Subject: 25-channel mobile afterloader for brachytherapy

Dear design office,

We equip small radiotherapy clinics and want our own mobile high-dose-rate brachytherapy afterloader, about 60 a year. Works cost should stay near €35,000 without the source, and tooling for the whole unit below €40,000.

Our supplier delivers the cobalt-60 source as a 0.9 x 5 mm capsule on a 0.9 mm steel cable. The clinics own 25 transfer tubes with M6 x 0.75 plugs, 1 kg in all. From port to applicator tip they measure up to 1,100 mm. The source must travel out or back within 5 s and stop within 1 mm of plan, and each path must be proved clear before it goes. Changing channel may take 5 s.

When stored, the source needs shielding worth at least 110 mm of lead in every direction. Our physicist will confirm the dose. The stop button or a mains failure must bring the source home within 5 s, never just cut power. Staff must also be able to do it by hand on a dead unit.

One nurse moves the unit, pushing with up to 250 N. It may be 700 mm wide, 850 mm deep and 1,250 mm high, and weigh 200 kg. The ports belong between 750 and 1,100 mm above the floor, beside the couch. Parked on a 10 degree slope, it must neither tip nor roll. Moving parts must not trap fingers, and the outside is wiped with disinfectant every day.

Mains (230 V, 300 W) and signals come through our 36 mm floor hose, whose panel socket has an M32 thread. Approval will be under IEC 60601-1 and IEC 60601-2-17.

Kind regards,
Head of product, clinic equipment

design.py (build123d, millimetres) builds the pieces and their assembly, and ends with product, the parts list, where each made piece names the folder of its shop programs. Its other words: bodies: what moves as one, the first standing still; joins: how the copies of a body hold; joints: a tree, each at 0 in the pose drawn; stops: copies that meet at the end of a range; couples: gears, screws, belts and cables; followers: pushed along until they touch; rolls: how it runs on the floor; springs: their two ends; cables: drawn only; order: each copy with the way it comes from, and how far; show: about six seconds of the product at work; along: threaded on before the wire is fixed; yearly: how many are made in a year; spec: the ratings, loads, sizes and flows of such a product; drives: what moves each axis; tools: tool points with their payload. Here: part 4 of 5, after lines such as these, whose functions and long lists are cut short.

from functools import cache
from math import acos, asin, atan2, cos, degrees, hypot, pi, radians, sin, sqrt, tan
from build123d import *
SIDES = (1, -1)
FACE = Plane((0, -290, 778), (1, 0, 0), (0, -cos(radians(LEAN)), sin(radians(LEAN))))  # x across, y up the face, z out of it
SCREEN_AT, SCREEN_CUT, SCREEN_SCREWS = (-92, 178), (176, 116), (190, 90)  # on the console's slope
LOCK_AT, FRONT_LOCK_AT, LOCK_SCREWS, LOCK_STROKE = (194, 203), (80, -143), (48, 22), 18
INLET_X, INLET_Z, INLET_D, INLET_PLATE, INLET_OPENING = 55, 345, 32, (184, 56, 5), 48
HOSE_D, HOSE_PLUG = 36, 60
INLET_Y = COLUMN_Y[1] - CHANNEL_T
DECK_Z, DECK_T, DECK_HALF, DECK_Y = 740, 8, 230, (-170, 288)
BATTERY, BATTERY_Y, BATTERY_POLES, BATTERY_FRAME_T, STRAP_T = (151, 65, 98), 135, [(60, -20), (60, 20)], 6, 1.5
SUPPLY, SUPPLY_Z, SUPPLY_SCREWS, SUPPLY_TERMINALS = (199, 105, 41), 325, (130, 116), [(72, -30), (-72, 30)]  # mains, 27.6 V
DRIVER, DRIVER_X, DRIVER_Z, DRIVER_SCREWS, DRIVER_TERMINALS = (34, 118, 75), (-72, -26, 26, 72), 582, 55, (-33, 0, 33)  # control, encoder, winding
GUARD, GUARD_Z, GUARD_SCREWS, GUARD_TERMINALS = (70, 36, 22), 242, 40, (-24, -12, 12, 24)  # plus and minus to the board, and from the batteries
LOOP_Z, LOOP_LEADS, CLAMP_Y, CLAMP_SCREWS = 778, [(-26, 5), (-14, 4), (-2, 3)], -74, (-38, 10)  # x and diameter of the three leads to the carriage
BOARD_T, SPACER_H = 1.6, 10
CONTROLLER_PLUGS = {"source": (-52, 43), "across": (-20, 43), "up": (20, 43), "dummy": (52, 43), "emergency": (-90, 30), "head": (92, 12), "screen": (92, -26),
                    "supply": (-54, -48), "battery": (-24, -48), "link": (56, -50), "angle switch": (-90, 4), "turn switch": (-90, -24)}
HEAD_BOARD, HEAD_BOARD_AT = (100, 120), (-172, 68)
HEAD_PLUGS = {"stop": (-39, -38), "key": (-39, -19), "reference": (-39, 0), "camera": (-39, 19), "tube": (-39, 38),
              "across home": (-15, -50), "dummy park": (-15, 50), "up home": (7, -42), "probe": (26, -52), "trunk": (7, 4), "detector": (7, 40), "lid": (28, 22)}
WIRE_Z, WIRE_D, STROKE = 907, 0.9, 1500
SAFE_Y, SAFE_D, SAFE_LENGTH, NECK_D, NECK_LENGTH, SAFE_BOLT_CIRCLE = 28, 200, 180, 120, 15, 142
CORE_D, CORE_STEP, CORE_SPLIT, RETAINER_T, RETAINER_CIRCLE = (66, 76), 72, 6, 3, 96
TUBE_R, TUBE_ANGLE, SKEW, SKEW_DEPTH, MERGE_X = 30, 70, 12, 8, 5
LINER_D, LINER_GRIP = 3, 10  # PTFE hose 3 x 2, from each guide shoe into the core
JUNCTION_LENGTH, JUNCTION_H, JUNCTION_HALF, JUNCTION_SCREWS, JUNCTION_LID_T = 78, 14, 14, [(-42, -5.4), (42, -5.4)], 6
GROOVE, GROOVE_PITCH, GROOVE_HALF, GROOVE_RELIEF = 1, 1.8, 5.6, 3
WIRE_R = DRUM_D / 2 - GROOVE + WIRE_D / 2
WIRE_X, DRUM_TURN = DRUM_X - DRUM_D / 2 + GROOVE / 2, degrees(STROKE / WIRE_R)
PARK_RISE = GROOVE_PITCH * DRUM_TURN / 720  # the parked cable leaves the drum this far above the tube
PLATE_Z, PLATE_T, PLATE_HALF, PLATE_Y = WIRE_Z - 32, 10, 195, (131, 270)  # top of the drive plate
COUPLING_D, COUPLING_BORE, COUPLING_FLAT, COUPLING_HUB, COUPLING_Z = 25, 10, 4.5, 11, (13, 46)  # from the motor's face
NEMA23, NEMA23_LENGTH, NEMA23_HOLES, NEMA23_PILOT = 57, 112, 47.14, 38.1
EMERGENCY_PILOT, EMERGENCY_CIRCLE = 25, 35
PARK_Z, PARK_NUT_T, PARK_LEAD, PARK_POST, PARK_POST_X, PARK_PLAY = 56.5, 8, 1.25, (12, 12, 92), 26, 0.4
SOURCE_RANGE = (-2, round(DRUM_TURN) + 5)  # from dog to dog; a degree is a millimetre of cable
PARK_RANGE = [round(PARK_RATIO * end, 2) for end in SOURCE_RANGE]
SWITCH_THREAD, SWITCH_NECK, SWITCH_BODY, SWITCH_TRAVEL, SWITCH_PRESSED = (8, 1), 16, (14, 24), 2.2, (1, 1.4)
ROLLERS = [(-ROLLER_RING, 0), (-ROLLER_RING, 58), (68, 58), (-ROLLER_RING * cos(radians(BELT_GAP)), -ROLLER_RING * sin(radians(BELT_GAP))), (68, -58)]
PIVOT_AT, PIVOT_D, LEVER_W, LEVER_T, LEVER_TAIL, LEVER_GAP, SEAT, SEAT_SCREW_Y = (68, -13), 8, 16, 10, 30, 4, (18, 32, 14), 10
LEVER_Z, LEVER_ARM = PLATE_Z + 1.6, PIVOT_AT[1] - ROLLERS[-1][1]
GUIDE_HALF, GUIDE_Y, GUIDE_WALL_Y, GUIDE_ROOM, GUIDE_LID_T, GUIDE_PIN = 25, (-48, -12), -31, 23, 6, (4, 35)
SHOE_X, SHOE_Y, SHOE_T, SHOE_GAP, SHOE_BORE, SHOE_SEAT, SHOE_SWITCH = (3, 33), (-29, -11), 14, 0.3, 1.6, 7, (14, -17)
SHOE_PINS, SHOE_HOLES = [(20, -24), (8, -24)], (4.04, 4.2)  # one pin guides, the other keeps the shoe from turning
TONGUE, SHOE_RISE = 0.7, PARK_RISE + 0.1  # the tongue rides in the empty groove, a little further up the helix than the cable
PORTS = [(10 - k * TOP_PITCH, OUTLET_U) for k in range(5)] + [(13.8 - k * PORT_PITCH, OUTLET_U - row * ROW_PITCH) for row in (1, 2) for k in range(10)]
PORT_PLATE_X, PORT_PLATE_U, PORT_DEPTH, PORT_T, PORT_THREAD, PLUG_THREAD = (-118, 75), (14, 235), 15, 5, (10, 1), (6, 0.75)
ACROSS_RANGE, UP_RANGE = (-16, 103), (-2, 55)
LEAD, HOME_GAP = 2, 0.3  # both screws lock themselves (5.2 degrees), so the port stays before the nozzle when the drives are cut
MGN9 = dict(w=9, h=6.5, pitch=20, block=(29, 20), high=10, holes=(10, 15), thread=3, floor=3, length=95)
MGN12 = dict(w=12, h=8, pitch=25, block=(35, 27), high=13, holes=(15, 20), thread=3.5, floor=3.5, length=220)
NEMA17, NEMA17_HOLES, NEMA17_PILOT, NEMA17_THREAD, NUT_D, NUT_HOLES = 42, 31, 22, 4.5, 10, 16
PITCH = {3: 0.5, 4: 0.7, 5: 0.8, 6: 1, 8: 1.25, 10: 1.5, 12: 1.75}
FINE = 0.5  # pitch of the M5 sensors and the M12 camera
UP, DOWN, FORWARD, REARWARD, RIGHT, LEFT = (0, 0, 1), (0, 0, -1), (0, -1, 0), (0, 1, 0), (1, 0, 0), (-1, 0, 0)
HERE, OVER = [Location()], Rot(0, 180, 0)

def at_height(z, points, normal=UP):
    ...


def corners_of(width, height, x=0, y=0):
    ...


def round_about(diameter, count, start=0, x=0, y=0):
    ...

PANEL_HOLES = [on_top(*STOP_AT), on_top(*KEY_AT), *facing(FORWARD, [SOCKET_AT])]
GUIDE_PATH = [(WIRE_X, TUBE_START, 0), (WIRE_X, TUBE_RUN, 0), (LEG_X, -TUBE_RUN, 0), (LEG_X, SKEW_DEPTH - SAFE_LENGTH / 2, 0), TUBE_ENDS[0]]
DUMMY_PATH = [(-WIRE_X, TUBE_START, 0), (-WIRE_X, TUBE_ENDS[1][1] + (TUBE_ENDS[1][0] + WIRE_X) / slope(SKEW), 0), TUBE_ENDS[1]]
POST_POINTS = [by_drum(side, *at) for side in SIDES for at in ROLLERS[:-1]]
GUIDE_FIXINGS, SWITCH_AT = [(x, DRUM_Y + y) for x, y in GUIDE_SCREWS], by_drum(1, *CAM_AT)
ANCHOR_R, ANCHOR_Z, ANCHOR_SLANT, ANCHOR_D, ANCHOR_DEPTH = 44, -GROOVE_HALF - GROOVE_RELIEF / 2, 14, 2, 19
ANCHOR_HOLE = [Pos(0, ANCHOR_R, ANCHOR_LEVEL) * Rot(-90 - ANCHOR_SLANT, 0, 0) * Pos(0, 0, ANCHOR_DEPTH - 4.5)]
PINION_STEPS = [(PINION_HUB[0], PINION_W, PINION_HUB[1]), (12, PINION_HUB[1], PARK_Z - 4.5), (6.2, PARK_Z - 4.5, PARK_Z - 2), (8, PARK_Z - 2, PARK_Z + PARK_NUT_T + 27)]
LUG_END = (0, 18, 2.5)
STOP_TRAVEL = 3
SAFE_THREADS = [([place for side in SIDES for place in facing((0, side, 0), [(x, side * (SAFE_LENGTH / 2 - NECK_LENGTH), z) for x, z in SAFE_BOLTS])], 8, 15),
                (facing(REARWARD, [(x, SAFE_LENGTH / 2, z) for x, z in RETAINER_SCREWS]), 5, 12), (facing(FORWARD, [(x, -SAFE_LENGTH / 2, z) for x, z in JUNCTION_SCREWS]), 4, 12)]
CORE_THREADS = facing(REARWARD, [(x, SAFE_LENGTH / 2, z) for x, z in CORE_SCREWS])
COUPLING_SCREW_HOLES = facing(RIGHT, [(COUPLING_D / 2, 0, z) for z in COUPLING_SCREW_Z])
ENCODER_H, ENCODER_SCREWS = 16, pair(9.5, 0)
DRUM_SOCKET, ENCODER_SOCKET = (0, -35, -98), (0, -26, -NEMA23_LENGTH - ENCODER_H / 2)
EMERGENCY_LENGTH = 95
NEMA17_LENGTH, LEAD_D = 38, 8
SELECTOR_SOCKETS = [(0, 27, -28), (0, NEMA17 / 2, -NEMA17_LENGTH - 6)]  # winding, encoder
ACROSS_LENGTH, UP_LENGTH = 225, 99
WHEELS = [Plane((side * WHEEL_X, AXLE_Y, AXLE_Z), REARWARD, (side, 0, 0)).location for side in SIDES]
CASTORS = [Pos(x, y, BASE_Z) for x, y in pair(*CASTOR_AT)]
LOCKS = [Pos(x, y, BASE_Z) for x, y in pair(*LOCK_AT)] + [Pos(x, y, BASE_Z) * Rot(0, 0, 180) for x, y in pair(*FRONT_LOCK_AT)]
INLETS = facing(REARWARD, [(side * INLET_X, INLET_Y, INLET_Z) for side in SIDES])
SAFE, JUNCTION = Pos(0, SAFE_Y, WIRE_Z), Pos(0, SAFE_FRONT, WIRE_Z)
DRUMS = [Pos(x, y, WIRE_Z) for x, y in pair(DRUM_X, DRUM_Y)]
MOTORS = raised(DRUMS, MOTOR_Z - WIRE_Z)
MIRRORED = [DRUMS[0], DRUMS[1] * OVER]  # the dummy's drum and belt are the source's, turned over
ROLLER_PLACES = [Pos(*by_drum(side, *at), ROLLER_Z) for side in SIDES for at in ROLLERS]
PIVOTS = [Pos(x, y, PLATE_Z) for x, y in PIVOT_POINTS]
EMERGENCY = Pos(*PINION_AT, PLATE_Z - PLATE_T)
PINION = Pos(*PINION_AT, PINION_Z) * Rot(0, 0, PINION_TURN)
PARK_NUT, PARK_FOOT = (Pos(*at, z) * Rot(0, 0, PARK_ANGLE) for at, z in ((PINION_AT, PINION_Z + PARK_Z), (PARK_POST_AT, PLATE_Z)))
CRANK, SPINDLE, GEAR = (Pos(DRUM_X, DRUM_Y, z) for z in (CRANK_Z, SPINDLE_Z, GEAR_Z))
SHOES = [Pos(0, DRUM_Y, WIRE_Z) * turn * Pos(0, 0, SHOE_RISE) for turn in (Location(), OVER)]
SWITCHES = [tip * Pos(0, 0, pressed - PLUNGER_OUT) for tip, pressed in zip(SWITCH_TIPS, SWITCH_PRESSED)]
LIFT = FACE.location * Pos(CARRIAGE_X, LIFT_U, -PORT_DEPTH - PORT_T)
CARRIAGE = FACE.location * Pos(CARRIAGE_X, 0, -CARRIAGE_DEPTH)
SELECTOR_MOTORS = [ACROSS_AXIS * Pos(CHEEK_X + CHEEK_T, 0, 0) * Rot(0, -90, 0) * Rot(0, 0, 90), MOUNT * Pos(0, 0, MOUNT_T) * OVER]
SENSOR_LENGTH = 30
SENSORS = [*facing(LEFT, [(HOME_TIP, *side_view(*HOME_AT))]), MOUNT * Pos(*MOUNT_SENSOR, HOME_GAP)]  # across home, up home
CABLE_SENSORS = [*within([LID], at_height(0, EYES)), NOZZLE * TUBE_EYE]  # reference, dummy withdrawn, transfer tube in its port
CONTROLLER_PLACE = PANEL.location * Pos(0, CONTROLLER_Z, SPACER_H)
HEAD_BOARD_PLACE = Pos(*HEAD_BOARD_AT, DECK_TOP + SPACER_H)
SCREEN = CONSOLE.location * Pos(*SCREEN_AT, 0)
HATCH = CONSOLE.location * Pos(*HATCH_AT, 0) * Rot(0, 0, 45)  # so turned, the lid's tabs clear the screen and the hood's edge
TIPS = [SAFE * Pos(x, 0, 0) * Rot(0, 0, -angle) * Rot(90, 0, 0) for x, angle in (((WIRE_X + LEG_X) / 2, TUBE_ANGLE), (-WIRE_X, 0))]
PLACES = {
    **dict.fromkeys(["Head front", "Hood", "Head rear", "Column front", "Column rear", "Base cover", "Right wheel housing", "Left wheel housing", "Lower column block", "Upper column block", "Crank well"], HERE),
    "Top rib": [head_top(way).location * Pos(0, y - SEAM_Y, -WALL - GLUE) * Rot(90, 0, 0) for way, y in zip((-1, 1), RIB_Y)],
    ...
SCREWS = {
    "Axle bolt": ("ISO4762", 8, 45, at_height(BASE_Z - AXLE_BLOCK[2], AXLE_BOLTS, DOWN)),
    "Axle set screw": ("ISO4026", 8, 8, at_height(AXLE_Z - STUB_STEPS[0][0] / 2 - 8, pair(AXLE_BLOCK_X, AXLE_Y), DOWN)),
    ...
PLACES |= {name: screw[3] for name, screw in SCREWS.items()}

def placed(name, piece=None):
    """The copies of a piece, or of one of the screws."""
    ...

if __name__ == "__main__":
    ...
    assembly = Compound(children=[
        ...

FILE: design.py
        *placed("Lid screw"),  # Lid screw
        *placed("Cradle bolt"),  # Cradle bolt
        *placed("Deck screw"),  # Deck screw
        *placed("Bracket bolt"),  # Bracket bolt
        *placed("Handle bolt"),  # Handle bolt
        *placed("Plate screw"),  # Plate screw
        *placed("Housing screw"),  # Housing screw
        *placed("Motor screw"),  # Motor screw
        *placed("Encoder screw"),  # Encoder screw
        *placed("Coupling screw"),  # Coupling screw
        *placed("Adapter screw"),  # Adapter screw
        *placed("Spindle screw"),  # Spindle screw
        *placed("Crank screw"),  # Crank screw
        *placed("Pinion screw"),  # Pinion screw
        *placed("Anchor screw"),  # Anchor screw
        *placed("Drum screw"),  # Drum screw
        *placed("Gear screw"),  # Gear screw
        *placed("Emergency screw"),  # Emergency screw
        *placed("Park post screw"),  # Park post screw
        *placed("Roller screw"),  # Roller screw
        *placed("Seat screw"),  # Seat screw
        *placed("Guide screw"),  # Guide screw
        *placed("Beam screw"),  # Beam screw
        *placed("Across rail screw"),  # Across rail screw
        *placed("Up rail screw"),  # Up rail screw
        *placed("Carriage screw"),  # Carriage screw
        *placed("Nut block screw"),  # Nut block screw
        *placed("Lift screw"),  # Lift screw
        *placed("Nut screw"),  # Nut screw
        *placed("Mount screw"),  # Mount screw
        *placed("Across motor screw"),  # Across motor screw
        *placed("Up motor screw"),  # Up motor screw
        *placed("Backing screw"),  # Backing screw
        *placed("Nozzle screw"),  # Nozzle screw
        *placed("Port plate screw"),  # Port plate screw
        *placed("Foot screw"),  # Foot screw
        *placed("Hood screw"),  # Hood screw
        *placed("Screen screw"),  # Screen screw
        *placed("Block screw"),  # Block screw
        *placed("Rear cover screw"),  # Rear cover screw
        *placed("Base cover screw"),  # Base cover screw
    ])


# ---------------------------------------------------------------- the product
def copies(*names, only=None):
    """The names of all copies of these pieces, or of those with these numbers."""
    return [f"{name}-{k}" for name in names for k in only or range(1, len(PLACES[name]) + 1)]


def spot(place, x=0, y=0, z=0):
    return [round(v, 3) for v in (place * Pos(x, y, z)).position]


def axis_of(place):
    return [round(v, 6) for v in place.z_axis.direction]


def thread(male, d, start, end, pitch=None, places=HERE):
    return [{"male": male, "d": d, "pitch": pitch or PITCH[d], "from": spot(place, z=start), "to": spot(place, z=end)} for place in places]


def made(material, finish, *names, **more):
    return {name: {"folder": name.lower().replace(" ", "_"), "material": material, "finish": finish, **more} for name in names}


def bought(what, finish, material, grams, **more):
    return {"bought": what, "finish": finish, "material": material, "grams": grams, **more}


ALUMINIUM, STEEL, STAINLESS, WHITE = "aluminium 6061-T6", "mild steel S235", "stainless steel 303", "#f4f5f7 plastic"
WHEEL, CASTOR, LOCK = "wheel 170 x 38, polyamide hub with grey rubber tyre, 150 kg", "swivel castor 75 x 26, M12 stem, 100 kg", "floor brake, 100 high, with latching pedal and sprung rubber foot, 350 N"
STEPPER, ENCODER = "NEMA 23 stepper motor 3.2 N m 4.2 A, double shaft", "optical encoder 1000 lines 5 V"
DC_MOTOR, STOP = "planetary gearmotor 24 V 1 A, 5.2 : 1, 400 rpm, 0.28 N m, 42 x 95", "emergency stop button 22 mm, latching, 2 NC 6 A"
ACROSS_MOTOR, UP_MOTOR = (f"NEMA 17 stepper motor 0.3 N m 1.5 A with encoder and lead screw Tr8x{LEAD} x {length}" for length in (ACROSS_LENGTH, UP_LENGTH))
PARK_SWITCH = "plunger limit switch M8x1, snap action, two changeover poles, 30 V 5 A, trips at 0.5 mm"
ONE_WAY = "one-way ball bearing CSK12, 12 x 32 x 10, with sprags, 9 N m"
LID_SWITCH = "sealed magnetic contact with its magnet, 24 V 0.5 A, closes within 5 mm, opens beyond 8 mm"
STATOR_THREADS = thread(False, 3, 0, -NEMA17_THREAD, places=at_height(0, corners_of(NEMA17_HOLES, NEMA17_HOLES)))
PANEL_THREAD = lambda length: thread(True, 22, 0, -length, 1.5)
runner_threads = lambda rail: thread(False, 3, 0, -rail["thread"], places=at_height(rail["high"], corners_of(*rail["holes"])))

PIECES = {
    **made("ABS", WHITE, "Head front", "Hood", "Head rear", "Column front", "Column rear", "Base cover", "Top rib"),
    **made("PA12", "#f4f5f7 paint", "Right wheel housing", "Left wheel housing", "Small plug", "Large plug", "Crank lid"),
    **made("PA12", "white plastic", "Lower column block", "Upper column block", "Cover foot", "Front cover post", "Side cover post", "Crank well", "Loom clamp"),
    **made(STEEL, "dark grey paint", "Base plate", "Column flange", "Column channel", "Inlet bracket"),
    **made(STEEL, "zinc steel", "Deck", "Axle block", "Battery strap", "Core retainer"),
    **made("steel C45", "zinc steel", "Stub axle"), **made("structural steel S355", "zinc steel", "Handle bracket"),
    **made(ALUMINIUM, "aluminium", "Push handle", "Electronics panel", "Battery frame", "Safe bracket", "Pillar", "Bearing housing", "Drum adapter", "Spring seat", "Wire guide", "Guide lid",
           "Selector cheek", "Beam", "Carriage", "Lift block", "Motor mount", "Nut block", "Park post"),
    **made(ALUMINIUM, "aluminium", "Drive plate", threads=thread(False, 5, 0, -PLATE_T, places=at_height(0, POST_POINTS))),
    **made(ALUMINIUM, "aluminium", "Tension lever", threads=thread(False, 5, 0, -LEVER_T, places=at_height(LEVER_T / 2, [(0, -LEVER_ARM)]))),
    **made(ALUMINIUM, "#cfd4d6 paint", "Port plate", threads=thread(False, PORT_THREAD[0], 0, -PORT_T, PORT_THREAD[1], at_height(0, PORTS))),
    **made(ALUMINIUM, "#e2e6e8 paint", "Backing panel"),
    **made(ALUMINIUM, "red paint", "Crank wheel"),
    **made(STAINLESS, "stainless steel", "Drum shaft", "Belt roller", "Crank spindle", "Y junction"),
    **made(STAINLESS, "stainless steel", "Roller post", "Lever post", threads=thread(True, 5, -1.6, -8)),
    **made(STAINLESS, "stainless steel", "Port socket", inside="black plastic", threads=thread(True, PORT_THREAD[0], -1.6, -PORT_T, PORT_THREAD[1])),
    **made(STAINLESS, "stainless steel", "Nozzle"), **made("stainless steel 304", "stainless steel", "Park nut", threads=thread(False, 8, 0, PARK_NUT_T)),
    **made("stainless steel 304", "stainless steel", "Guide tube", "Dummy tube", "Outlet tube", "Junction lid"),
    **made("acetal (POM)", "#e8e4d8 plastic", "Cable drum"), **made("acetal (POM)", "black plastic", "Drum gear"),
    **made("brass C360", "brass", "Guide shoe"), **made("brass C360", "brass", "Pinion", threads=thread(True, 8, *PINION_STEPS[-1][1:])),
    **made("stainless steel 304", "stainless steel", "Belt spring"), **made("FR4", "green plastic", "Controller board", "Head board"),
    **{name: {"bought": f"{standard} M{d}x{length}"} for name, (standard, d, length, _) in SCREWS.items()},
    **{f"{name} bearing {ring}": {"bought": f"BEARING {size}"} for name, size in (("Wheel", 6002), ("Drum", 6001), ("Roller", 685)) for ring in ("inner", "outer")},
    **{name: {"bought": what} for name, what in {"Foot insert": "INSERT M4x8", "Cover insert": "INSERT M5x10", "Clinch nut": "CLINCH M5", "Sensor nut": "ISO4035 M5x0.5", "Pivot washer": "NYLON M8",
                                                 "Switch nut": "ISO4035 M8x1", "Guide pin": "ISO2338 4x35", "Stop dog": "ISO2338 6x40", "Dowel": "ISO2338 4x24", "Stop pin": "ISO2338 6x24"}.items()},
    "Tyre": bought(WHEEL, "#3c3f45 plastic", "rubber", 360), "Wheel hub": bought(WHEEL, WHITE, "PA6", 310),
    "Castor stem": bought(CASTOR, "zinc steel", "steel", 100, threads=thread(True, 12, 0, 14)), "Castor fork": bought(CASTOR, "zinc steel", "steel", 240),
    "Castor wheel": bought(CASTOR, "#3c3f45 plastic", "TPU", 135),
    "Floor lock": bought(LOCK, "zinc steel", "steel", 220), "Lock plunger": bought(LOCK, "#3c3f45 plastic", "steel", 600),
    "Mains switch": bought("mains switch with circuit breaker, two poles, 250 V 4 A, M32", "black plastic", "PA6", 60, threads=thread(True, INLET_D, 0, -14, 1.5)),
    "Hose socket": bought("hybrid panel socket M32, keyed, mains 250 V 10 A with earth and 8 signals", "zinc steel", "zinc", 120, threads=thread(True, INLET_D, 0, -14, 1.5) + thread(True, 36, 3, 18, 2)),
    "Hose plug": bought("hybrid plug for a 36 mm hose, keyed, 250 V 10 A", "#454c52 plastic", "PA6", 90, threads=thread(False, 36, 3, 18, 2)),
    "Inlet nut": bought("lock nut M32x1.5", "zinc steel", "brass", 22, threads=thread(False, INLET_D, 0, 6, 1.5)),
    "Toothed washer": bought("toothed lock washer DIN 6798 A 5.3", "zinc steel", "steel", 0.2), "Earth lug": bought("ring terminal M5, 1.5 mm2", "brass", "brass", 1),
    "Battery": bought("sealed lead battery 12 V 7.2 Ah", "#2b2d30 plastic", "ABS", 2400),
    "Battery guard": bought("battery cut-off 24 V 15 A, with fuse; opens after a minute under 21 V", "black plastic", "ABS", 90),
    "Power supply": bought("medical power supply 100-240 V to 27.6 V 300 W, fused, with earth terminal and mounting flanges", "aluminium", "aluminium", 950),
    "Stepper driver": bought("closed-loop stepper driver 20-50 V 5.6 A, with a torque limit for each direction", "black plastic", "aluminium", 280),
    "Board spacer": bought("hexagon spacer M3x10, male and female", "brass", "brass", 2, threads=thread(True, 3, 0, -6) + thread(False, 3, SPACER_H, SPACER_H - 7)),
    "Touch screen": bought("panel computer with 7 inch touch screen, 24 V 10 W", "#1c2026 plastic", "glass", 800, threads=thread(False, 3, 0, -5.5, places=at_height(0, corners_of(*SCREEN_SCREWS), DOWN))),
    "Stop button": bought(STOP, "#e8a21c plastic", "PA6", 30, threads=PANEL_THREAD(14)), "Stop knob": bought(STOP, "#c0202a plastic", "PA6", 10),
    "Key switch": bought("key switch 22 mm, 24 V 1 A", "#33302c plastic", "zinc", 45, threads=PANEL_THREAD(14)),
    "Probe socket": bought("push-pull panel socket 22 mm, 8 poles, for dose probes", "#1a1c26 plastic", "brass", 35, threads=PANEL_THREAD(12)),
    "Panel nut": bought("panel nut M22x1.5", "black plastic", "PA6", 1, threads=thread(False, 22, 0, 4, 1.5)),
    # Heavy alloy of 18 g/cm3. Safe and core are no stock parts: a sintering works makes them to these drawings
    "Safe body": bought("tungsten alloy safe 200 x 180, sintered and machined", "#6f7175 paint", "tungsten", 73600, threads=[t for places, d, depth in SAFE_THREADS for t in thread(False, d, 0, -depth, places=places)]),
    "Core half": bought("tungsten alloy core half, slotted, sintered and machined", "#85878b paint", "tungsten", 7840, threads=thread(False, 5, 0, -12, places=CORE_THREADS[:1])),
    "Core cap": bought("tungsten alloy core cap, ribbed, sintered and machined", "#85878b paint", "tungsten", 5330, threads=thread(False, 5, 0, -12, places=CORE_THREADS[1:])),
    "Source capsule": bought("sealed cobalt-60 source 0.9 x 5 on its steel cable", "stainless steel", "stainless steel", 0.03),
    "Dummy capsule": bought("dummy source 0.9 x 5 on its steel cable", "stainless steel", "stainless steel", 0.03),
    "Camera": bought("camera module with lamp, M12 mount, 5 V 1 W", "black plastic", "aluminium", 20, threads=thread(True, 12, 0, -JUNCTION_LID_T, FINE)),
    "Radiation detector": bought("Geiger-Mueller probe 5 V, pulse output", "aluminium", "aluminium", 50, threads=thread(True, 10, 0, -12)),
    "Sensor": bought("inductive sensor M5x0.5, 1 mm on all metals, 5-30 V NPN", "brass", "brass", 5, threads=thread(True, 5, 0, SENSOR_LENGTH, FINE)),
    "Cable sensor": bought("reflective light sensor M5x0.5, 1 mm spot, 5-24 V NPN, light-on or dark-on", "brass", "brass", 5, threads=thread(True, 5, 0, SENSOR_LENGTH, FINE)),
    "Park switch": bought(PARK_SWITCH, "brass", "brass", 18, threads=thread(True, SWITCH_THREAD[0], 0, -SWITCH_NECK, SWITCH_THREAD[1])), "Switch plunger": bought(PARK_SWITCH, "steel", "steel", 1),
    "Park cam": bought("round head grooved pin ISO 8746 4 x 8", "steel", "steel", 1),
    "Lid contact": bought(LID_SWITCH, "black plastic", "PA6", 3), "Lid magnet": bought(LID_SWITCH, "steel", "steel", 1),
    "Freewheel inner": bought(ONE_WAY, "steel", "steel", 11), "Freewheel outer": bought(ONE_WAY, "steel", "steel", 29),
    "Shaft coupling": bought("bellows coupling 25 x 33, bores 10, 6.8 N m", "stainless steel", "aluminium", 32, threads=thread(False, 5, 0, (COUPLING_BORE - COUPLING_D) / 2, places=COUPLING_SCREW_HOLES)),
    "Drum stator": bought(STEPPER, "black paint", "steel", 1150, threads=thread(False, 3, 0, -7, places=at_height(-NEMA23_LENGTH, ENCODER_SCREWS, DOWN))), "Drum rotor": bought(STEPPER, "steel", "steel", 450),
    "Encoder case": bought(ENCODER, "black plastic", "PA6", 25), "Encoder wheel": bought(ENCODER, "aluminium", "aluminium", 3),
    "Emergency stator": bought(DC_MOTOR, "zinc steel", "steel", 400, threads=thread(False, 4, 0, -9, places=at_height(0, round_about(EMERGENCY_CIRCLE, 4)))), "Emergency rotor": bought(DC_MOTOR, "steel", "steel", 150),
    "Belt": bought("endless flat belt 20 x 2, reinforced", "#2f7d5b plastic", "rubber", 40),
    "Pivot screw": bought("ISO 7379 shoulder screw 8 x 12, M6", "blackened steel", "steel", 12, threads=thread(True, 6, 0, -11)),
    "Crank knob": bought("revolving knob 16 x 30, M6", "black plastic", "PA6", 12, threads=thread(True, 6, 0, -7)),
    "Across rail": bought("linear guide MGN12 x 220", "steel", "steel", 143), "Across runner": bought("linear guide MGN12 x 220", "steel", "steel", 34, threads=runner_threads(MGN12)),
    "Up rail": bought("linear guide MGN9 x 95", "steel", "steel", 36), "Up runner": bought("linear guide MGN9 x 95", "steel", "steel", 16, threads=runner_threads(MGN9)),
    "Across stator": bought(ACROSS_MOTOR, "black paint", "steel", 250, threads=STATOR_THREADS),
    "Across screw": bought(ACROSS_MOTOR, "steel", "steel", 130, threads=thread(True, LEAD_D, 3, ACROSS_LENGTH, LEAD)),
    "Up stator": bought(UP_MOTOR, "black paint", "steel", 250, threads=STATOR_THREADS),
    "Up screw": bought(UP_MOTOR, "steel", "steel", 90, threads=thread(True, LEAD_D, 3, UP_LENGTH, LEAD)),
    **dict.fromkeys(["Across nut", "Up nut"], bought(f"flanged nut Tr8x{LEAD}", "brass", "bronze", 9, threads=thread(False, LEAD_D, -11.5, 3.5, LEAD))),
}

DRIVES = {1: "source", 2: "dummy"}
PARK_SWITCHES = {1: "angle switch", 2: "turn switch"}
HANDS = {1: "right", 2: "left"}
BRAKES = HANDS | {3: "front right", 4: "front left"}
two = lambda k: (2 * k - 1, 2 * k)
three = lambda k: (3 * k - 2, 3 * k - 1, 3 * k)
four = lambda k: range(4 * k - 3, 4 * k + 1)
ROLLER_NUMBERS = range(1, len(ROLLER_PLACES) + 1)
drive_of = lambda roller: (roller - 1) // len(ROLLERS) + 1

BODIES = {
    "frame": [],
    **{f"{name} drum": copies("Drum shaft", "Shaft coupling", "Drum rotor", "Encoder wheel", "Drum adapter", "Cable drum", "Adapter screw", only=[k])
       + copies("Drum bearing inner", "Coupling screw", "Anchor screw", only=two(k)) + copies("Drum screw", only=three(k))
       + (copies("Drum gear", "Gear screw", "Park cam", "Crank spindle", "Spindle screw", "Stop dog", "Freewheel inner", "Crank screw") if k == 1 else []) for k, name in DRIVES.items()},
    **{f"{name} lever": copies("Tension lever", "Lever post", only=[k]) + copies("Roller screw", only=[5 * k]) + copies("Roller bearing inner", only=two(5 * k)) for k, name in DRIVES.items()},
    **{f"roller {k}": copies("Belt roller", only=[k]) + copies("Roller bearing outer", only=two(k)) for k in ROLLER_NUMBERS},
    **{f"{name} shoe": [f"Guide shoe-{k}"] for k, name in DRIVES.items()}, **{name: [f"Switch plunger-{k}"] for k, name in PARK_SWITCHES.items()},
    "emergency rotor": copies("Emergency rotor", "Pinion", "Pinion screw"), "park nut": ["Park nut-1"], "crank": copies("Freewheel outer", "Crank wheel", "Crank knob"),
    "carriage": copies("Carriage", "Across runner", "Carriage screw", "Nut block", "Nut block screw", "Up rail", "Up rail screw", "Motor mount", "Mount screw", "Up stator", "Up motor screw")
    + ["Across nut-1", "Nut screw-1", "Nut screw-2", "Dowel-1", "Sensor-2", "Sensor nut-2"],
    "port plate": copies("Port plate", "Port socket", "Port plate screw", "Lift block", "Lift screw", "Up runner") + ["Up nut-1", "Nut screw-3", "Nut screw-4", "Dowel-2", "Dowel-3"],
    "across rotor": ["Across screw-1"], "up rotor": ["Up screw-1"],
    **{f"{hand} wheel": copies("Tyre", "Wheel hub", only=[k]) + copies("Wheel bearing outer", only=two(k)) for k, hand in HANDS.items()},
    **{f"{hand} fork": [f"Castor fork-{k}"] for k, hand in HANDS.items()}, **{f"{hand} castor": [f"Castor wheel-{k}"] for k, hand in HANDS.items()},
    **{f"{hand} brake": [f"Lock plunger-{k}"] for k, hand in BRAKES.items()}, "stop knob": ["Stop knob-1"], "crank lid": copies("Crank lid", "Lid magnet"),
}


def joined(how, name, *holders):
    """Each copy of a piece with its holder, in turn."""
    return [[copy, holder, how] for copy, holder in zip(copies(name), holders) if holder]


def doubled(names):
    return [name for name in names for _ in range(2)]


ALL_POSTS = [*copies("Roller post", only=four(1)), "Lever post-1", *copies("Roller post", only=four(2)), "Lever post-2"]
JOINS = [
    *([channel, flange, "weld"] for channel in copies("Column channel") for flange in copies("Column flange", "Inlet bracket")),  # MAG fillet welds
    *joined("press", "Clinch nut", *doubled(copies("Column channel"))),
    *joined("press", "Foot insert", *copies("Cover foot")[6:]),
    *joined("press", "Cover insert", *copies("Front cover post", "Side cover post"), *copies("Right wheel housing", "Left wheel housing") * 2, *doubled(copies("Lower column block", "Upper column block"))),
    # Methacrylate adhesive
    *joined("glue", "Top rib", "Head front-1", "Hood-1"), *joined("glue", "Crank well", "Hood-1"),
    *joined("glue", "Lid contact", "Hood-1", "Hood-1"), *joined("glue", "Lid magnet", "Crank lid-1", "Crank lid-1"),
    *joined("glue", "Cover foot", *["Head front-1"] * 4, *["Head rear-1"] * 2),
    *([copy, "Column front-1", "glue"] for copy in copies("Lower column block", "Upper column block", "Small plug", "Large plug")),
    *([copy, "Base cover-1", "glue"] for copy in copies("Front cover post", "Side cover post")),
    # The outer rings are pressed. The inner rings are only a push fit on journals of nominal size, between a shoulder and a screw's head or the adapter
    *joined("press", "Wheel bearing outer", *doubled(copies("Wheel hub"))), *joined("press", "Wheel bearing inner", *doubled(copies("Stub axle"))),
    *joined("press", "Drum bearing outer", *doubled(copies("Bearing housing"))), *joined("press", "Drum bearing inner", *doubled(copies("Drum shaft"))),
    *joined("press", "Roller bearing outer", *doubled(copies("Belt roller"))), *joined("press", "Roller bearing inner", *doubled(ALL_POSTS)),
    *joined("press", "Stop pin", "Beam-1", "Beam-1"), *joined("press", "Dowel", "Carriage-1", "Lift block-1", "Lift block-1"),
    *joined("press", "Guide pin", *["Wire guide-1"] * 4), *joined("press", "Stop dog", *["Crank spindle-1"] * 2),
    ["Freewheel inner-1", "Crank spindle-1", "press"], ["Freewheel outer-1", "Crank wheel-1", "press"],
    *joined("press", "Encoder wheel", *copies("Drum rotor")), ["Park cam-1", "Drum gear-1", "press"],
]


def joint(name, kind, on, place, way=1, moves=None, **more):
    return {"name": name, "type": kind, "on": on, "moves": moves or name, "at": spot(place), "axis": [way * v for v in axis_of(place)], **more}


LEVER_SWING = 5.2
SHOE_RANGE = [round(side * (GUIDE_ROOM - SHOE_T) / 2 - SHOE_RISE, 2) for side in (-1, 1)]
SWITCH_RANGES = [[round(pressed - SWITCH_TRAVEL, 1), pressed] for pressed in SWITCH_PRESSED]
JOINTS = [
    *(joint(name, "hinge", "frame", drum, side, f"{name} drum", range=list(ends)) for name, drum, side, ends in zip(DRIVES.values(), DRUMS, SIDES, (SOURCE_RANGE, (0, round(DRUM_TURN))))),
    *(joint(f"{name} shoe", "slide", "frame", shoe * Pos(*SHOE_PINS[0], 0), range=SHOE_RANGE) for name, shoe in zip(DRIVES.values(), SHOES)),
    *(joint(name, "slide", "frame", switch, range=ends) for name, switch, ends in zip(PARK_SWITCHES.values(), SWITCHES, SWITCH_RANGES)),
    joint("across", "slide", "frame", CARRIAGE * Rot(0, 90, 0), moves="carriage", range=list(ACROSS_RANGE)),
    joint("up", "slide", "carriage", LIFT * Rot(-90, 0, 0), moves="port plate", range=list(UP_RANGE)),
    joint("across rotor", "hinge", "frame", SELECTOR_MOTORS[0]), joint("up rotor", "hinge", "carriage", SELECTOR_MOTORS[1]),
    joint("emergency rotor", "hinge", "frame", PINION), joint("park nut", "slide", "frame", PARK_NUT, range=PARK_RANGE),
    joint("crank", "hinge", "source drum", CRANK, holds_by=["Freewheel inner-1", "Freewheel outer-1"]),
    *(joint(f"{name} lever", "hinge", "frame", pivot, -side, range=[0, LEVER_SWING]) for name, pivot, side in zip(DRIVES.values(), PIVOTS, SIDES)),
    *(joint(f"roller {k}", "hinge", "frame" if k % 5 else f"{DRIVES[drive_of(k)]} lever", place) for k, place in zip(ROLLER_NUMBERS, ROLLER_PLACES)),
    *(joint(f"{hand} wheel", "hinge", "frame", wheel, side) for hand, wheel, side in zip(HANDS.values(), WHEELS, SIDES)),
    *(joint(f"{hand} fork", "hinge", "frame", castor) for hand, castor in zip(HANDS.values(), CASTORS)),
    *(joint(f"{hand} castor", "hinge", f"{hand} fork", wheel) for hand, wheel in zip(HANDS.values(), PLACES["Castor wheel"])),
    *(joint(f"{hand} brake", "slide", "frame", lock, -1, range=[0, LOCK_STROKE], holds_by=copies("Floor lock", "Lock plunger", only=[k])) for (k, hand), lock in zip(BRAKES.items(), LOCKS)),
    joint("stop knob", "slide", "frame", PANEL_HOLES[0], -1, range=[0, STOP_TRAVEL], holds_by=["Stop button-1", "Stop knob-1"]),
    joint("crank lid", "slide", "frame", PLACES["Crank lid"][0], range=[0, 40], loose=True),
]


def put(names, way=UP, travel=150, **more):
    return {"put": [names] if isinstance(names, str) else names, "from": list(way), "travel": travel, **more}


def along_axis(name, only=None, way=1, travel=60):
    """Steps that bring copies in along their own z axes, those of one direction together."""
    steps = {}
    for copy in copies(name, only=only):
        steps.setdefault(tuple(way * v for v in axis_of(PLACES[name][int(copy.rpartition("-")[2]) - 1])), []).append(copy)
    return [put(names, direction, travel) for direction, names in steps.items()]


def group(name, *steps):
    return {"group": name, "steps": list(steps)}


def bearing(name, k, way):
    return put(copies(f"{name} bearing inner", f"{name} bearing outer", only=[k]), way)


def earthed(numbers):
    return [step for name in ("Toothed washer", "Earth lug", "Earth screw") for step in along_axis(name, numbers)]


def switched(k):
    """A park switch, set in its thread and locked."""
    way = [-v for v in axis_of(SWITCHES[k - 1])]
    return [group(f"switch {k}", put(copies("Park switch", "Switch plunger", only=[k])), *along_axis("Switch nut", [k], way=-1)), put(f"@switch {k}", way)]


def led(name, *path):
    return {"put": [name], "path": [list(move) for move in path]}


OUT, IN, RISE, SINK = (tuple(round(c, 6) for c in v) for v in (FACE.z_dir, -FACE.z_dir, FACE.y_dir, -FACE.y_dir))
ORDER = [
    # Chassis
    put("Base plate-1"), put(copies("Axle block"), DOWN), *along_axis("Axle bolt"), *along_axis("Stub axle"), *along_axis("Axle set screw"),
    *(step for k, out, back in ((1, RIGHT, LEFT), (2, LEFT, RIGHT)) for step in (
        group(f"wheel {k}", put(copies("Wheel hub", "Tyre", only=[k])), bearing("Wheel", 2 * k - 1, back), bearing("Wheel", 2 * k, out)), put(f"@wheel {k}", out),
        put(copies("Castor stem", "Castor fork", "Castor wheel", only=[k]), DOWN))), *along_axis("Wheel screw"),
    *(put(copies("Floor lock", "Lock plunger", only=[k]), DOWN) for k in BRAKES), *along_axis("Lock screw"),
    # Column and electrics
    group("column", put("Column flange-1"), put(copies("Column channel")), put("Inlet bracket-1", FORWARD, 60), put("Column flange-2"), put(copies("Clinch nut"), FORWARD, 30)),
    put("@column"), *along_axis("Column bolt"), put("Battery frame-1", UP, 700), put(copies("Mains switch", "Hose socket"), REARWARD), put(copies("Inlet nut"), FORWARD, 40), *earthed(range(1, 6)),
    group("panel", put("Electronics panel-1"), put("Power supply-1", REARWARD), *along_axis("Supply screw"), put(copies("Stepper driver", "Battery guard"), REARWARD), *along_axis("Driver screw"),
          *along_axis("Board spacer", range(1, 7)), put("Controller board-1", REARWARD), *along_axis("Board screw", range(1, 7))),
    led("@panel", (0, 20, 0), (0, 0, 520)), *along_axis("Panel screw"),
    # The lower covers, while the chassis is light and stands on trestles. Batteries, supply, inlets and boards are changed from the rear, with these covers on.
    group("column front", put("Column front-1"), *along_axis("Small plug", way=-1), *along_axis("Large plug", way=-1), put(copies("Lower column block", "Upper column block"), REARWARD),
          *along_axis("Cover insert", range(9, 13))), put("@column front", FORWARD),
    *(led(screw, (0, 220, 0), (-side * 70, 0, 0), (0, 200, 0)) for screw, side in zip(copies("Block screw"), SIDES * 2)),
    group("base cover", put("Base cover-1"), put(copies("Front cover post", "Side cover post"), DOWN), *along_axis("Cover insert", four(1))), led("@base cover", (0, 0, 100), (0, -400, 0)),
    *(step for k, hand in HANDS.items() for step in (group(f"{hand} housing", put(f"{hand.title()} wheel housing-1"), *along_axis("Cover insert", [4 + k, 6 + k])),
                                                     led(f"@{hand} housing", (0, 0, 100), (0, 260, 0)))), *along_axis("Base cover screw"),
    *(led(name, (0, 0, 94), (0, 320, 0)) for name in ("Battery-2", "Battery-1", "Battery strap-1")), *along_axis("Strap screw"),
    # Safe
    group("core", put("Core half-1"), put(copies("Guide tube", "Dummy tube")), put("Core cap-1")),
    group("safe", put("Safe body-1"), put("@core", REARWARD, 220), put("Core retainer-1", REARWARD), *along_axis("Retainer screw"), put("Safe bracket-1", FORWARD), put("Safe bracket-2", REARWARD),
          put("Y junction-1", DOWN), *along_axis("Junction screw"), *along_axis("Safe bolt"), *along_axis("Radiation detector")),
    group("cradle", put("Deck-1"), put("Loom clamp-1"), *along_axis("Clamp screw"), put("@safe"), *along_axis("Cradle bolt"), put(copies("Pillar")), *along_axis("Deck screw", four(1))), put("@cradle"), *along_axis("Deck bolt"),
    *earthed([6]), put(copies("Handle bracket")), *along_axis("Bracket bolt"), put(copies("Cover foot")[6:]), *along_axis("Foot insert"), *along_axis("Foot screw", range(7, 11)),
    *along_axis("Board spacer", range(7, 11)), put("Head board-1"), *along_axis("Board screw", range(7, 11)),
    # Cable drives
    # No press force crosses the balls: the lower bearing goes onto the bare shaft by its inner ring, and with the shaft into the housing by its outer ring.
    # The upper one goes in by both rings at once, with the housing and the shaft's foot both on the anvil.
    *(group(f"shaft {k}", put(f"Drum shaft-{k}"), bearing("Drum", 2 * k - 1, UP)) for k in DRIVES),

    *(group(f"spindle {k}", put(f"Bearing housing-{k}"), put(f"@shaft {k}", DOWN), bearing("Drum", 2 * k, UP), put(f"Shaft coupling-{k}", DOWN),
            put(copies("Drum stator", "Drum rotor", only=[k]), DOWN), *along_axis("Motor screw", four(k), travel=130), *along_axis("Coupling screw", two(k)),
            put(copies("Encoder case", "Encoder wheel", only=[k]), DOWN), *along_axis("Encoder screw", two(k))) for k in DRIVES),
    *(group(f"drum {k}", put(f"Drum adapter-{k}"), put(f"Cable drum-{k}"), *along_axis("Drum screw", three(k)), *along_axis("Anchor screw", two(k)),
            *([put("Drum gear-1", DOWN), *along_axis("Gear screw"), *along_axis("Park cam")] if k == 1 else [])) for k in DRIVES),
    *(group(f"roller {k}", put(f"Belt roller-{k}"), bearing("Roller", 2 * k - 1, DOWN), bearing("Roller", 2 * k, UP)) for k in ROLLER_NUMBERS),
    group("guide", put("Wire guide-1"), put(copies("Guide pin")), put(copies("Guide shoe"))),
    group("dogs", put("Crank spindle-1"), *along_axis("Stop dog")),
    group("crank", put("Crank wheel-1"), put(copies("Freewheel inner", "Freewheel outer")), put("Crank knob-1")),
    group("drives", put("Drive plate-1"), *switched(1), *(put(f"@spindle {k}", DOWN) for k in DRIVES), *along_axis("Housing screw"),
          put(copies("Emergency stator", "Emergency rotor"), DOWN), *along_axis("Emergency screw"), put("Pinion-1"), *along_axis("Pinion screw"), put("Park post-1"), *along_axis("Park post screw"),
          put(copies("Roller post")), put(copies("Pivot washer")), put(copies("Tension lever")), put(copies("Pivot screw")), put(copies("Lever post")),
          *along_axis("Belt spring"), put("Spring seat-1", RIGHT), put("Spring seat-2", LEFT), *along_axis("Seat screw"),
          put("@drum 2"), *along_axis("Adapter screw", [2]), put("@drum 1"), *along_axis("Adapter screw", [1]), put("Park nut-1"),
          *(put(f"@roller {k}") for k in ROLLER_NUMBERS), *along_axis("Roller screw"), *({"put": [belt], "in_place": "wound"} for belt in copies("Belt")),
          put("@guide", FORWARD), put("Guide lid-1"), *along_axis("Guide screw"), *switched(2),
          put("@dogs"), *along_axis("Spindle screw"), put("@crank"), *along_axis("Crank screw")),
    put("@drives", UP, 400), *along_axis("Plate screw"),
    # Selector
    group("lift", put("Lift block-1"), put("Up nut-1", SINK), *along_axis("Nut screw", [3, 4]), *along_axis("Dowel", [2, 3])),
    group("lift drive", put("Motor mount-1"), put(copies("Up stator", "Up screw"), RISE), *along_axis("Up motor screw"), *along_axis("Sensor", [2]), *along_axis("Sensor nut", [2])),
    group("nut block", put("Nut block-1"), put("Across nut-1", RIGHT), *along_axis("Nut screw", [1, 2])),
    group("outlet", put("Backing panel-1"), put("Nozzle-1", IN), *along_axis("Nozzle screw"), *along_axis("Cable sensor", [3]), put("Outlet tube-1", IN)),
    group("selector", put("Beam-1"), *along_axis("Stop pin"), put(copies("Across rail", "Across runner"), OUT), *along_axis("Across rail screw", [1, 3, 4, 5]),
          put("Across rail screw-2", OUT, 60, aside={"Across runner-1": [10, 0, 0], "Across runner-2": [-10, 0, 0]}),
          put("Carriage-1", OUT), *along_axis("Carriage screw"), put("@nut block", IN), *along_axis("Nut block screw"), *along_axis("Dowel", [1]),
          *(put(copies("Up rail", "Up runner", only=[k]), OUT) for k in (1, 2)), *along_axis("Up rail screw"), put("@lift", OUT), *along_axis("Lift screw"),
          put("@lift drive", RISE), *along_axis("Mount screw"), put("Selector cheek-1", RIGHT), put("Selector cheek-2", LEFT), *along_axis("Beam screw"),
          put(copies("Across stator", "Across screw"), RIGHT, 260), *along_axis("Across motor screw", travel=30), *along_axis("Sensor", [1]), *along_axis("Sensor nut", [1]),
          put("@outlet", OUT), *along_axis("Backing screw"), put("Port plate-1", OUT), *along_axis("Port plate screw"), *along_axis("Port socket")),
    put("@selector"), *(led(screw, (0, 0, -24), (side * 200, 0, 0)) for screw, side in zip(copies("Deck screw", only=four(2)), SIDES * 2)),
    put("Junction lid-1"), *along_axis("Lid screw"), *along_axis("Cable sensor", [1, 2]), *along_axis("Sensor nut", [3, 4]), *along_axis("Camera"),
    # Upper covers
    group("head front", put("Head front-1"), put("Top rib-1", REARWARD), put(copies("Cover foot")[:4], REARWARD, 150), put(copies("Stop button", "Stop knob"), axis_of(PANEL_HOLES[0])),
          *along_axis("Key switch"), *along_axis("Probe socket"), *along_axis("Panel nut", way=-1, travel=45)), put("@head front", FORWARD, 300), *along_axis("Foot screw", four(1)),
    group("head rear", put("Head rear-1"), put(copies("Cover foot")[4:6], FORWARD)), put("@head rear", REARWARD),
    *(led(screw, (0, 0, 140), (0, -16, 0), (0, 0, 250)) for screw in copies("Foot screw", only=[5, 6])),
    put("Push handle-1", REARWARD), *(led(bolt, (0, -45, 0), (side * 30, 0, 0), (0, 0, 200)) for bolt, side in zip(copies("Handle bolt"), SIDES)),
    # The source is loaded on site with the hood off: its cable comes in through a port, tail first, and only then is the upper anchor screw tightened
    *({"put": [capsule], "in_place": "threaded"} for capsule in copies("Dummy capsule", "Source capsule")),
    group("hood", put("Hood-1"), put("Top rib-2", DOWN, 420), *along_axis("Lid contact", way=-1), put("Crank well-1", DOWN, 420), *along_axis("Touch screen"), *along_axis("Screen screw")),
    group("lid", put("Crank lid-1"), *along_axis("Lid magnet", way=-1)),
    put("@hood", UP, 420), *along_axis("Hood screw"), put("@lid", axis_of(HATCH), 60), put("Column rear-1", REARWARD, 350), *along_axis("Rear cover screw"), *along_axis("Hose plug"),
]


def run(d, *corners, body="frame", radius=None):
    """A cable's points along straight runs, with bends of 3.2 diameters, or of this radius, between them."""
    corners = [Vector(*corner) for corner in corners]
    ways = [(b - a).normalized() for a, b in zip(corners, corners[1:])]
    points = [(corners[0], ways[0])]
    for corner, before, after in zip(corners[1:], ways, ways[1:]):
        reach = (radius or 3.2 * d) * tan(radians(before.get_angle(after)) / 2)
        points += [(corner - before * reach, before), (corner + after * reach, after)]
    return [[body, [round(v, 2) for v in point], [round(v, 4) for v in way]] for point, way in [*points, (corners[-1], ways[-1])]]


def cable(d, finish, *corners, carried=()):
    """carried: the corners on the selector's carriage, after a free loop."""
    return {"d": d, "finish": finish, "through": run(d, *corners) + (run(d, *carried, body="carriage") if carried else [])}


def level(point, x=None, y=None, z=None):
    """The point with some of its coordinates replaced."""
    return [old if new is None else new for old, new in zip(point, (x, y, z))]


def controller_plug(name, aside=0):
    x, y = CONTROLLER_PLUGS[name]
    return spot(CONTROLLER_PLACE, x + aside, y, BOARD_T)


def from_head_board(name, d, height, *corners, **more):
    plug = spot(HEAD_BOARD_PLACE, *HEAD_PLUGS[name], BOARD_T)
    return cable(d, GREY, plug, level(plug, z=height), *corners, **more)


def into(place, x, y, z, height):
    """The last two corners of a lead that comes upright from height to a terminal."""
    return level(spot(place, x, y, z), z=height), spot(place, x, y, z)


def drum_leads(driver, motor):
    for d, terminal, y, socket in ((7, DRIVER_TERMINALS[2], 90, DRUM_SOCKET), (4, DRIVER_TERMINALS[1], 120, ENCODER_SOCKET)):
        start, end = spot(driver, 0, terminal, DRIVER[2] + 10), spot(motor, *socket)
        yield cable(d, BLACK, start, level(start, y=y), level(end, y=y), end)


def selector_leads():
    for d, terminal, y, reach, (_, face, z) in zip((5, 4), DRIVER_TERMINALS[:0:-1], (50, 72), (70, 95), SELECTOR_SOCKETS):
        start, bend = spot(DRIVERS["across"], 0, terminal, DRIVER[2] + 10), spot(SELECTOR_MOTORS[0], 0, face + reach, z)
        yield cable(d, BLACK, start, level(start, y=y), level(start, y=y, z=bend[2]), level(bend, y=y), bend, spot(SELECTOR_MOTORS[0], 0, face, z))
    for (x, d), terminal, y, reach, (_, face, z) in zip(LOOP_LEADS, DRIVER_TERMINALS[:0:-1], (50, 72), (45, 57), SELECTOR_SOCKETS):
        start, bend = spot(DRIVERS["up"], 0, terminal, DRIVER[2] + 10), spot(SELECTOR_MOTORS[1], 0, face + reach, z)
        yield cable(d, BLACK, start, level(start, y=y), (x, y, LOOP_Z), (x, bend[1], LOOP_Z), (LOOP_X, bend[1], LOOP_Z),
                    carried=[level(bend, x=bend[0] + 20), bend, spot(SELECTOR_MOTORS[1], 0, face, z)])


def source_cable(k, name):
    """The turns on a drum, from the clamped tail on, the run through the shoe to the capsule in the safe, and the PTFE hose round that run."""
    drum, shoe, path, turns, wound = MIRRORED[k - 1], SHOES[k - 1], (GUIDE_PATH, DUMMY_PATH)[k - 1], 5.25, []
    for step in range(1, round(8 * turns) + 1):
        angle = radians(90 + 45 * step)
        place = drum * Pos(WIRE_R * cos(angle), WIRE_R * sin(angle), max(PARK_RISE + GROOVE_PITCH * (step / 8 - turns), ANCHOR_Z)) * Rot(0, 0, degrees(angle)) * Rot(-90, 0, 0)
        wound.append([f"{name} drum", spot(place), axis_of(place)])
    tail = run(WIRE_D, spot(drum * ANCHOR_HOLE[0], z=1 - ANCHOR_DEPTH), spot(drum * ANCHOR_HOLE[0], z=-0.8), spot(drum, -5, WIRE_R, ANCHOR_Z), body=f"{name} drum")
    in_shoe = lambda *ys: [[f"{name} shoe", spot(shoe, WIRE_X, y), list(FORWARD)] for y in ys]
    mouth = spot(SAFE, path[0][0], SAFE_LENGTH / 2 + RETAINER_T)
    in_safe = run(WIRE_D, mouth, *(spot(SAFE, *corner) for corner in path[1:-3]), spot(TIPS[k - 1], z=-2.5), radius=TUBE_R)
    liner = in_shoe(SHOE_Y[0] + SHOE_SEAT, SHOE_Y[0]) + run(LINER_D, mouth, spot(SAFE, *path[0]))
    return [*({"d": WIRE_D, "finish": "stainless steel", "through": through} for through in (tail + wound, in_shoe(0, SHOE_Y[0]) + in_safe)),
            {"d": LINER_D, "finish": "white plastic", "through": liner}]


def park_lead(k, *corners):
    plug = controller_plug(PARK_SWITCHES[k])
    return cable(5, BLACK, plug, level(plug, y=110), level(corners[0], z=plug[2]), *corners, spot(SWITCHES[k - 1], z=-SWITCH_NECK - SWITCH_BODY[1]))


def lug(k, beyond=0):
    """The end of an earth lug's barrel, or a point in line with it."""
    return spot(PLACES["Earth lug"][k - 1], 0, LUG_END[1] + beyond, LUG_END[2])


BLACK, GREY, RED, EARTH = "black rubber", "grey plastic", "red plastic", "#9cc21e plastic"
DRIVERS = dict(zip(("source", "across", "up", "dummy"), PLACES["Stepper driver"]))
LOOP_X, INLET_BACK = 20, INLET_Y - 34
GUARD_POLES = [spot(PLACES["Battery guard"][0], x, 0, GUARD[2] + 6) for x in GUARD_TERMINALS]
MAINS_IN, DC_OUT = (spot(PLACES["Power supply"][0], x, y, SUPPLY[2] + 10) for x, y in SUPPLY_TERMINALS)
POLES = [spot(battery, x, y, BATTERY[2] + 5) for battery in PLACES["Battery"][::-1] for x, y in BATTERY_POLES]
UP_HOME, SCREEN_PLUG = SENSORS[1], spot(SCREEN, -38, -10, -32)

# Rails
#   230 V, 2 A: floor hose, hose socket, mains switch with its breaker, power supply, all inside the column.
#   Earth: the hose's core has a stud of its own on the welded inlet bracket; from there a wire each goes to the supply's terminal (and so to its bare panel), the deck and the base plate.
#   27.6 V, 11 A from the power supply, or 24 V from the two batteries in series, each through a 10 A fuse on the controller board. The batteries charge with 0.7 A, and the processor measures them under a test load.
#   They carry the rail only through a relay that the watchdog holds: when the mains goes, the unit withdraws the source, saves its record and lets go of them.
#   The battery guard has a fuse near the poles, and parts the batteries from the board before they run flat.
#   Rescue, 2 A: taken from supply and batteries ahead of those fuses, through diodes and a fuse of its own. It feeds nothing but the emergency motor.
#   24 V drives, 8 A: through the stop relay, whose coil hangs on the door interlock, the console's second dwell timer, the stop button, the crank lid's two contacts, the key switch and the watchdog.
#   5 V, 1 A: a fused converter on the controller board, for the logic; the head board and the drivers' inputs each have a fused branch.
# Loads and inputs
#   Source and dummy steppers, 4.2 A: a 5.6 A driver each, 4 x 0.75 mm2; their encoders go back to the same drivers. Outward these are limited to 1.1 N m, 14 N on the cable, and report a jam there.
#   Across and up steppers, 1.5 A: a driver each, 4 x 0.34 mm2, and an encoder lead; the up motor's leads roll in a loop behind the carriage.
#   Gates pass the selector's steps only while both cables are parked, the dummy's only while the source is parked, and the source's only while a tube sits in the port and the dummy is back.
#   Emergency motor, 1 A, 2 x 0.75 mm2: from the rescue rail through the stop relay's break contact and the two park switches, 5 x 0.5 mm2 each, with no electronics between.
#   It runs while either switch is free, and is shorted to brake when both are pressed. It pulls 15 N at 520 mm/s. No axis has a brake.
#   Stop button, lid contacts (in series), key switch, three light sensors, two home sensors, camera, detector and probe socket: head board, then the trunk to the controller.
#   Touch screen: 24 V through a 1 A fuse, and RS-485, from the controller. Console and door interlock: the link, through the hose.
CABLES = [
    cable(HOSE_D, "#596066 plastic", spot(INLETS[1], z=HOSE_PLUG), (-INLET_X, 430, INLET_Z), (-20, 450, 24), (-225, 440, 24), (-305, 280, 18), (-385, -25, 18), (-715, 140, 18), (-480, 440, 18), (-275, 800, 18)),
    cable(6, BLACK, *((x, y, INLET_Z + 7) for x, y in ((-INLET_X, INLET_BACK), (-INLET_X, 170), (INLET_X, 170), (INLET_X, INLET_BACK)))),
    cable(6, BLACK, (INLET_X, INLET_BACK, INLET_Z - 7), (INLET_X, 130, INLET_Z - 7), level(MAINS_IN, y=50), MAINS_IN),
    cable(3, EARTH, (-INLET_X - 6, INLET_BACK, INLET_Z - 6), (-INLET_X - 6, 200, INLET_Z - 6), (-INLET_X - 6, 200, lug(1, 20)[2]), lug(1, 20), lug(1)),
    cable(3, EARTH, lug(2), lug(2, 45), level(lug(5, 20), z=lug(2, 45)[2]), lug(5, 20), lug(5)),
    cable(3, EARTH, lug(3), lug(3, 20), level(lug(6, 22), z=420), lug(6, 22), lug(6)),
    cable(3, EARTH, lug(4), level(lug(4), z=MAINS_IN[2]), level(MAINS_IN, x=MAINS_IN[0] - 12, y=80), level(MAINS_IN, x=MAINS_IN[0] - 12)),
    cable(6, GREY, (6 - INLET_X, INLET_BACK, INLET_Z - 6), (6 - INLET_X, 120, INLET_Z - 6), level(controller_plug("link"), y=50), controller_plug("link")),
    *(cable(3, finish, level(DC_OUT, x=DC_OUT[0] - 2 * aside), level(DC_OUT, x=DC_OUT[0] - 2 * aside, y=5), level(controller_plug("supply", aside), y=5), controller_plug("supply", aside))
      for finish, aside in ((RED, -2.54), (BLACK, 2.54))),
    cable(3, RED, POLES[1], level(POLES[1], z=232), level(POLES[2], z=232), POLES[2]),
    *(cable(3, finish, pole, level(pole, z=GUARD_Z), level(end, y=y), end) for finish, pole, end, y in ((RED, POLES[3], GUARD_POLES[3], 20), (BLACK, POLES[0], GUARD_POLES[2], 0))),
    *(cable(3, finish, start, level(start, y=-5), level(controller_plug("battery", aside), y=-5), controller_plug("battery", aside))
      for finish, start, aside in ((RED, GUARD_POLES[0], -2.54), (BLACK, GUARD_POLES[1], 2.54))),
    *(cable(6, GREY, controller_plug(name), level(controller_plug(name), y=40), level(spot(driver, 0, DRIVER_TERMINALS[0]), y=40), spot(driver, 0, DRIVER_TERMINALS[0], DRIVER[2] + 10)) for name, driver in DRIVERS.items()),
    *drum_leads(DRIVERS["source"], MOTORS[0]), *drum_leads(DRIVERS["dummy"], MOTORS[1]), *selector_leads(),
    cable(5, BLACK, controller_plug("emergency"), level(controller_plug("emergency"), y=100), *into(EMERGENCY, -9, -16, -EMERGENCY_LENGTH, controller_plug("emergency")[2])),
    park_lead(1, (*SWITCH_AT, DECK_Z)),
    park_lead(2, (0, 180, 800), *((12, 126, z) for z in (800, 985)), level(spot(SWITCHES[1]), z=985)),
    cable(5, GREY, controller_plug("screen"), level(controller_plug("screen"), y=60), level(controller_plug("screen"), y=60, z=785), (-130, 60, 830), (-130, 60, 985), spot(SCREEN, -38, -10, -58), SCREEN_PLUG),
    from_head_board("trunk", 8, 795, (-50, 78, 795), (-50, 78, controller_plug("head")[2]), level(controller_plug("head"), y=10), controller_plug("head")),
    from_head_board("stop", 4, 990, *into(PANEL_HOLES[0], 0, 0, -38, 990)), from_head_board("key", 4, 1015, *into(PANEL_HOLES[1], 0, 0, -34, 1015)),
    from_head_board("reference", 3, 963, level(spot(CABLE_SENSORS[0]), x=-120, z=963), *into(CABLE_SENSORS[0], 0, 0, SENSOR_LENGTH, 963)),
    from_head_board("camera", 4, 975, (-120, -112, 975), *into(PLACES["Camera"][0], 0, 0, 30, 975)),
    from_head_board("tube", 3, 940, (-115, -140, 940), spot(CABLE_SENSORS[2], z=SENSOR_LENGTH + 14), spot(CABLE_SENSORS[2], z=SENSOR_LENGTH)),
    from_head_board("dummy park", 3, 953, level(spot(CABLE_SENSORS[1]), x=-120, z=953), *into(CABLE_SENSORS[1], 0, 0, SENSOR_LENGTH, 953)),
    from_head_board("across home", 3, spot(SENSORS[0])[2], level(spot(SENSORS[0]), x=HEAD_BOARD_AT[0] + HEAD_PLUGS["across home"][0]), spot(SENSORS[0], z=SENSOR_LENGTH)),
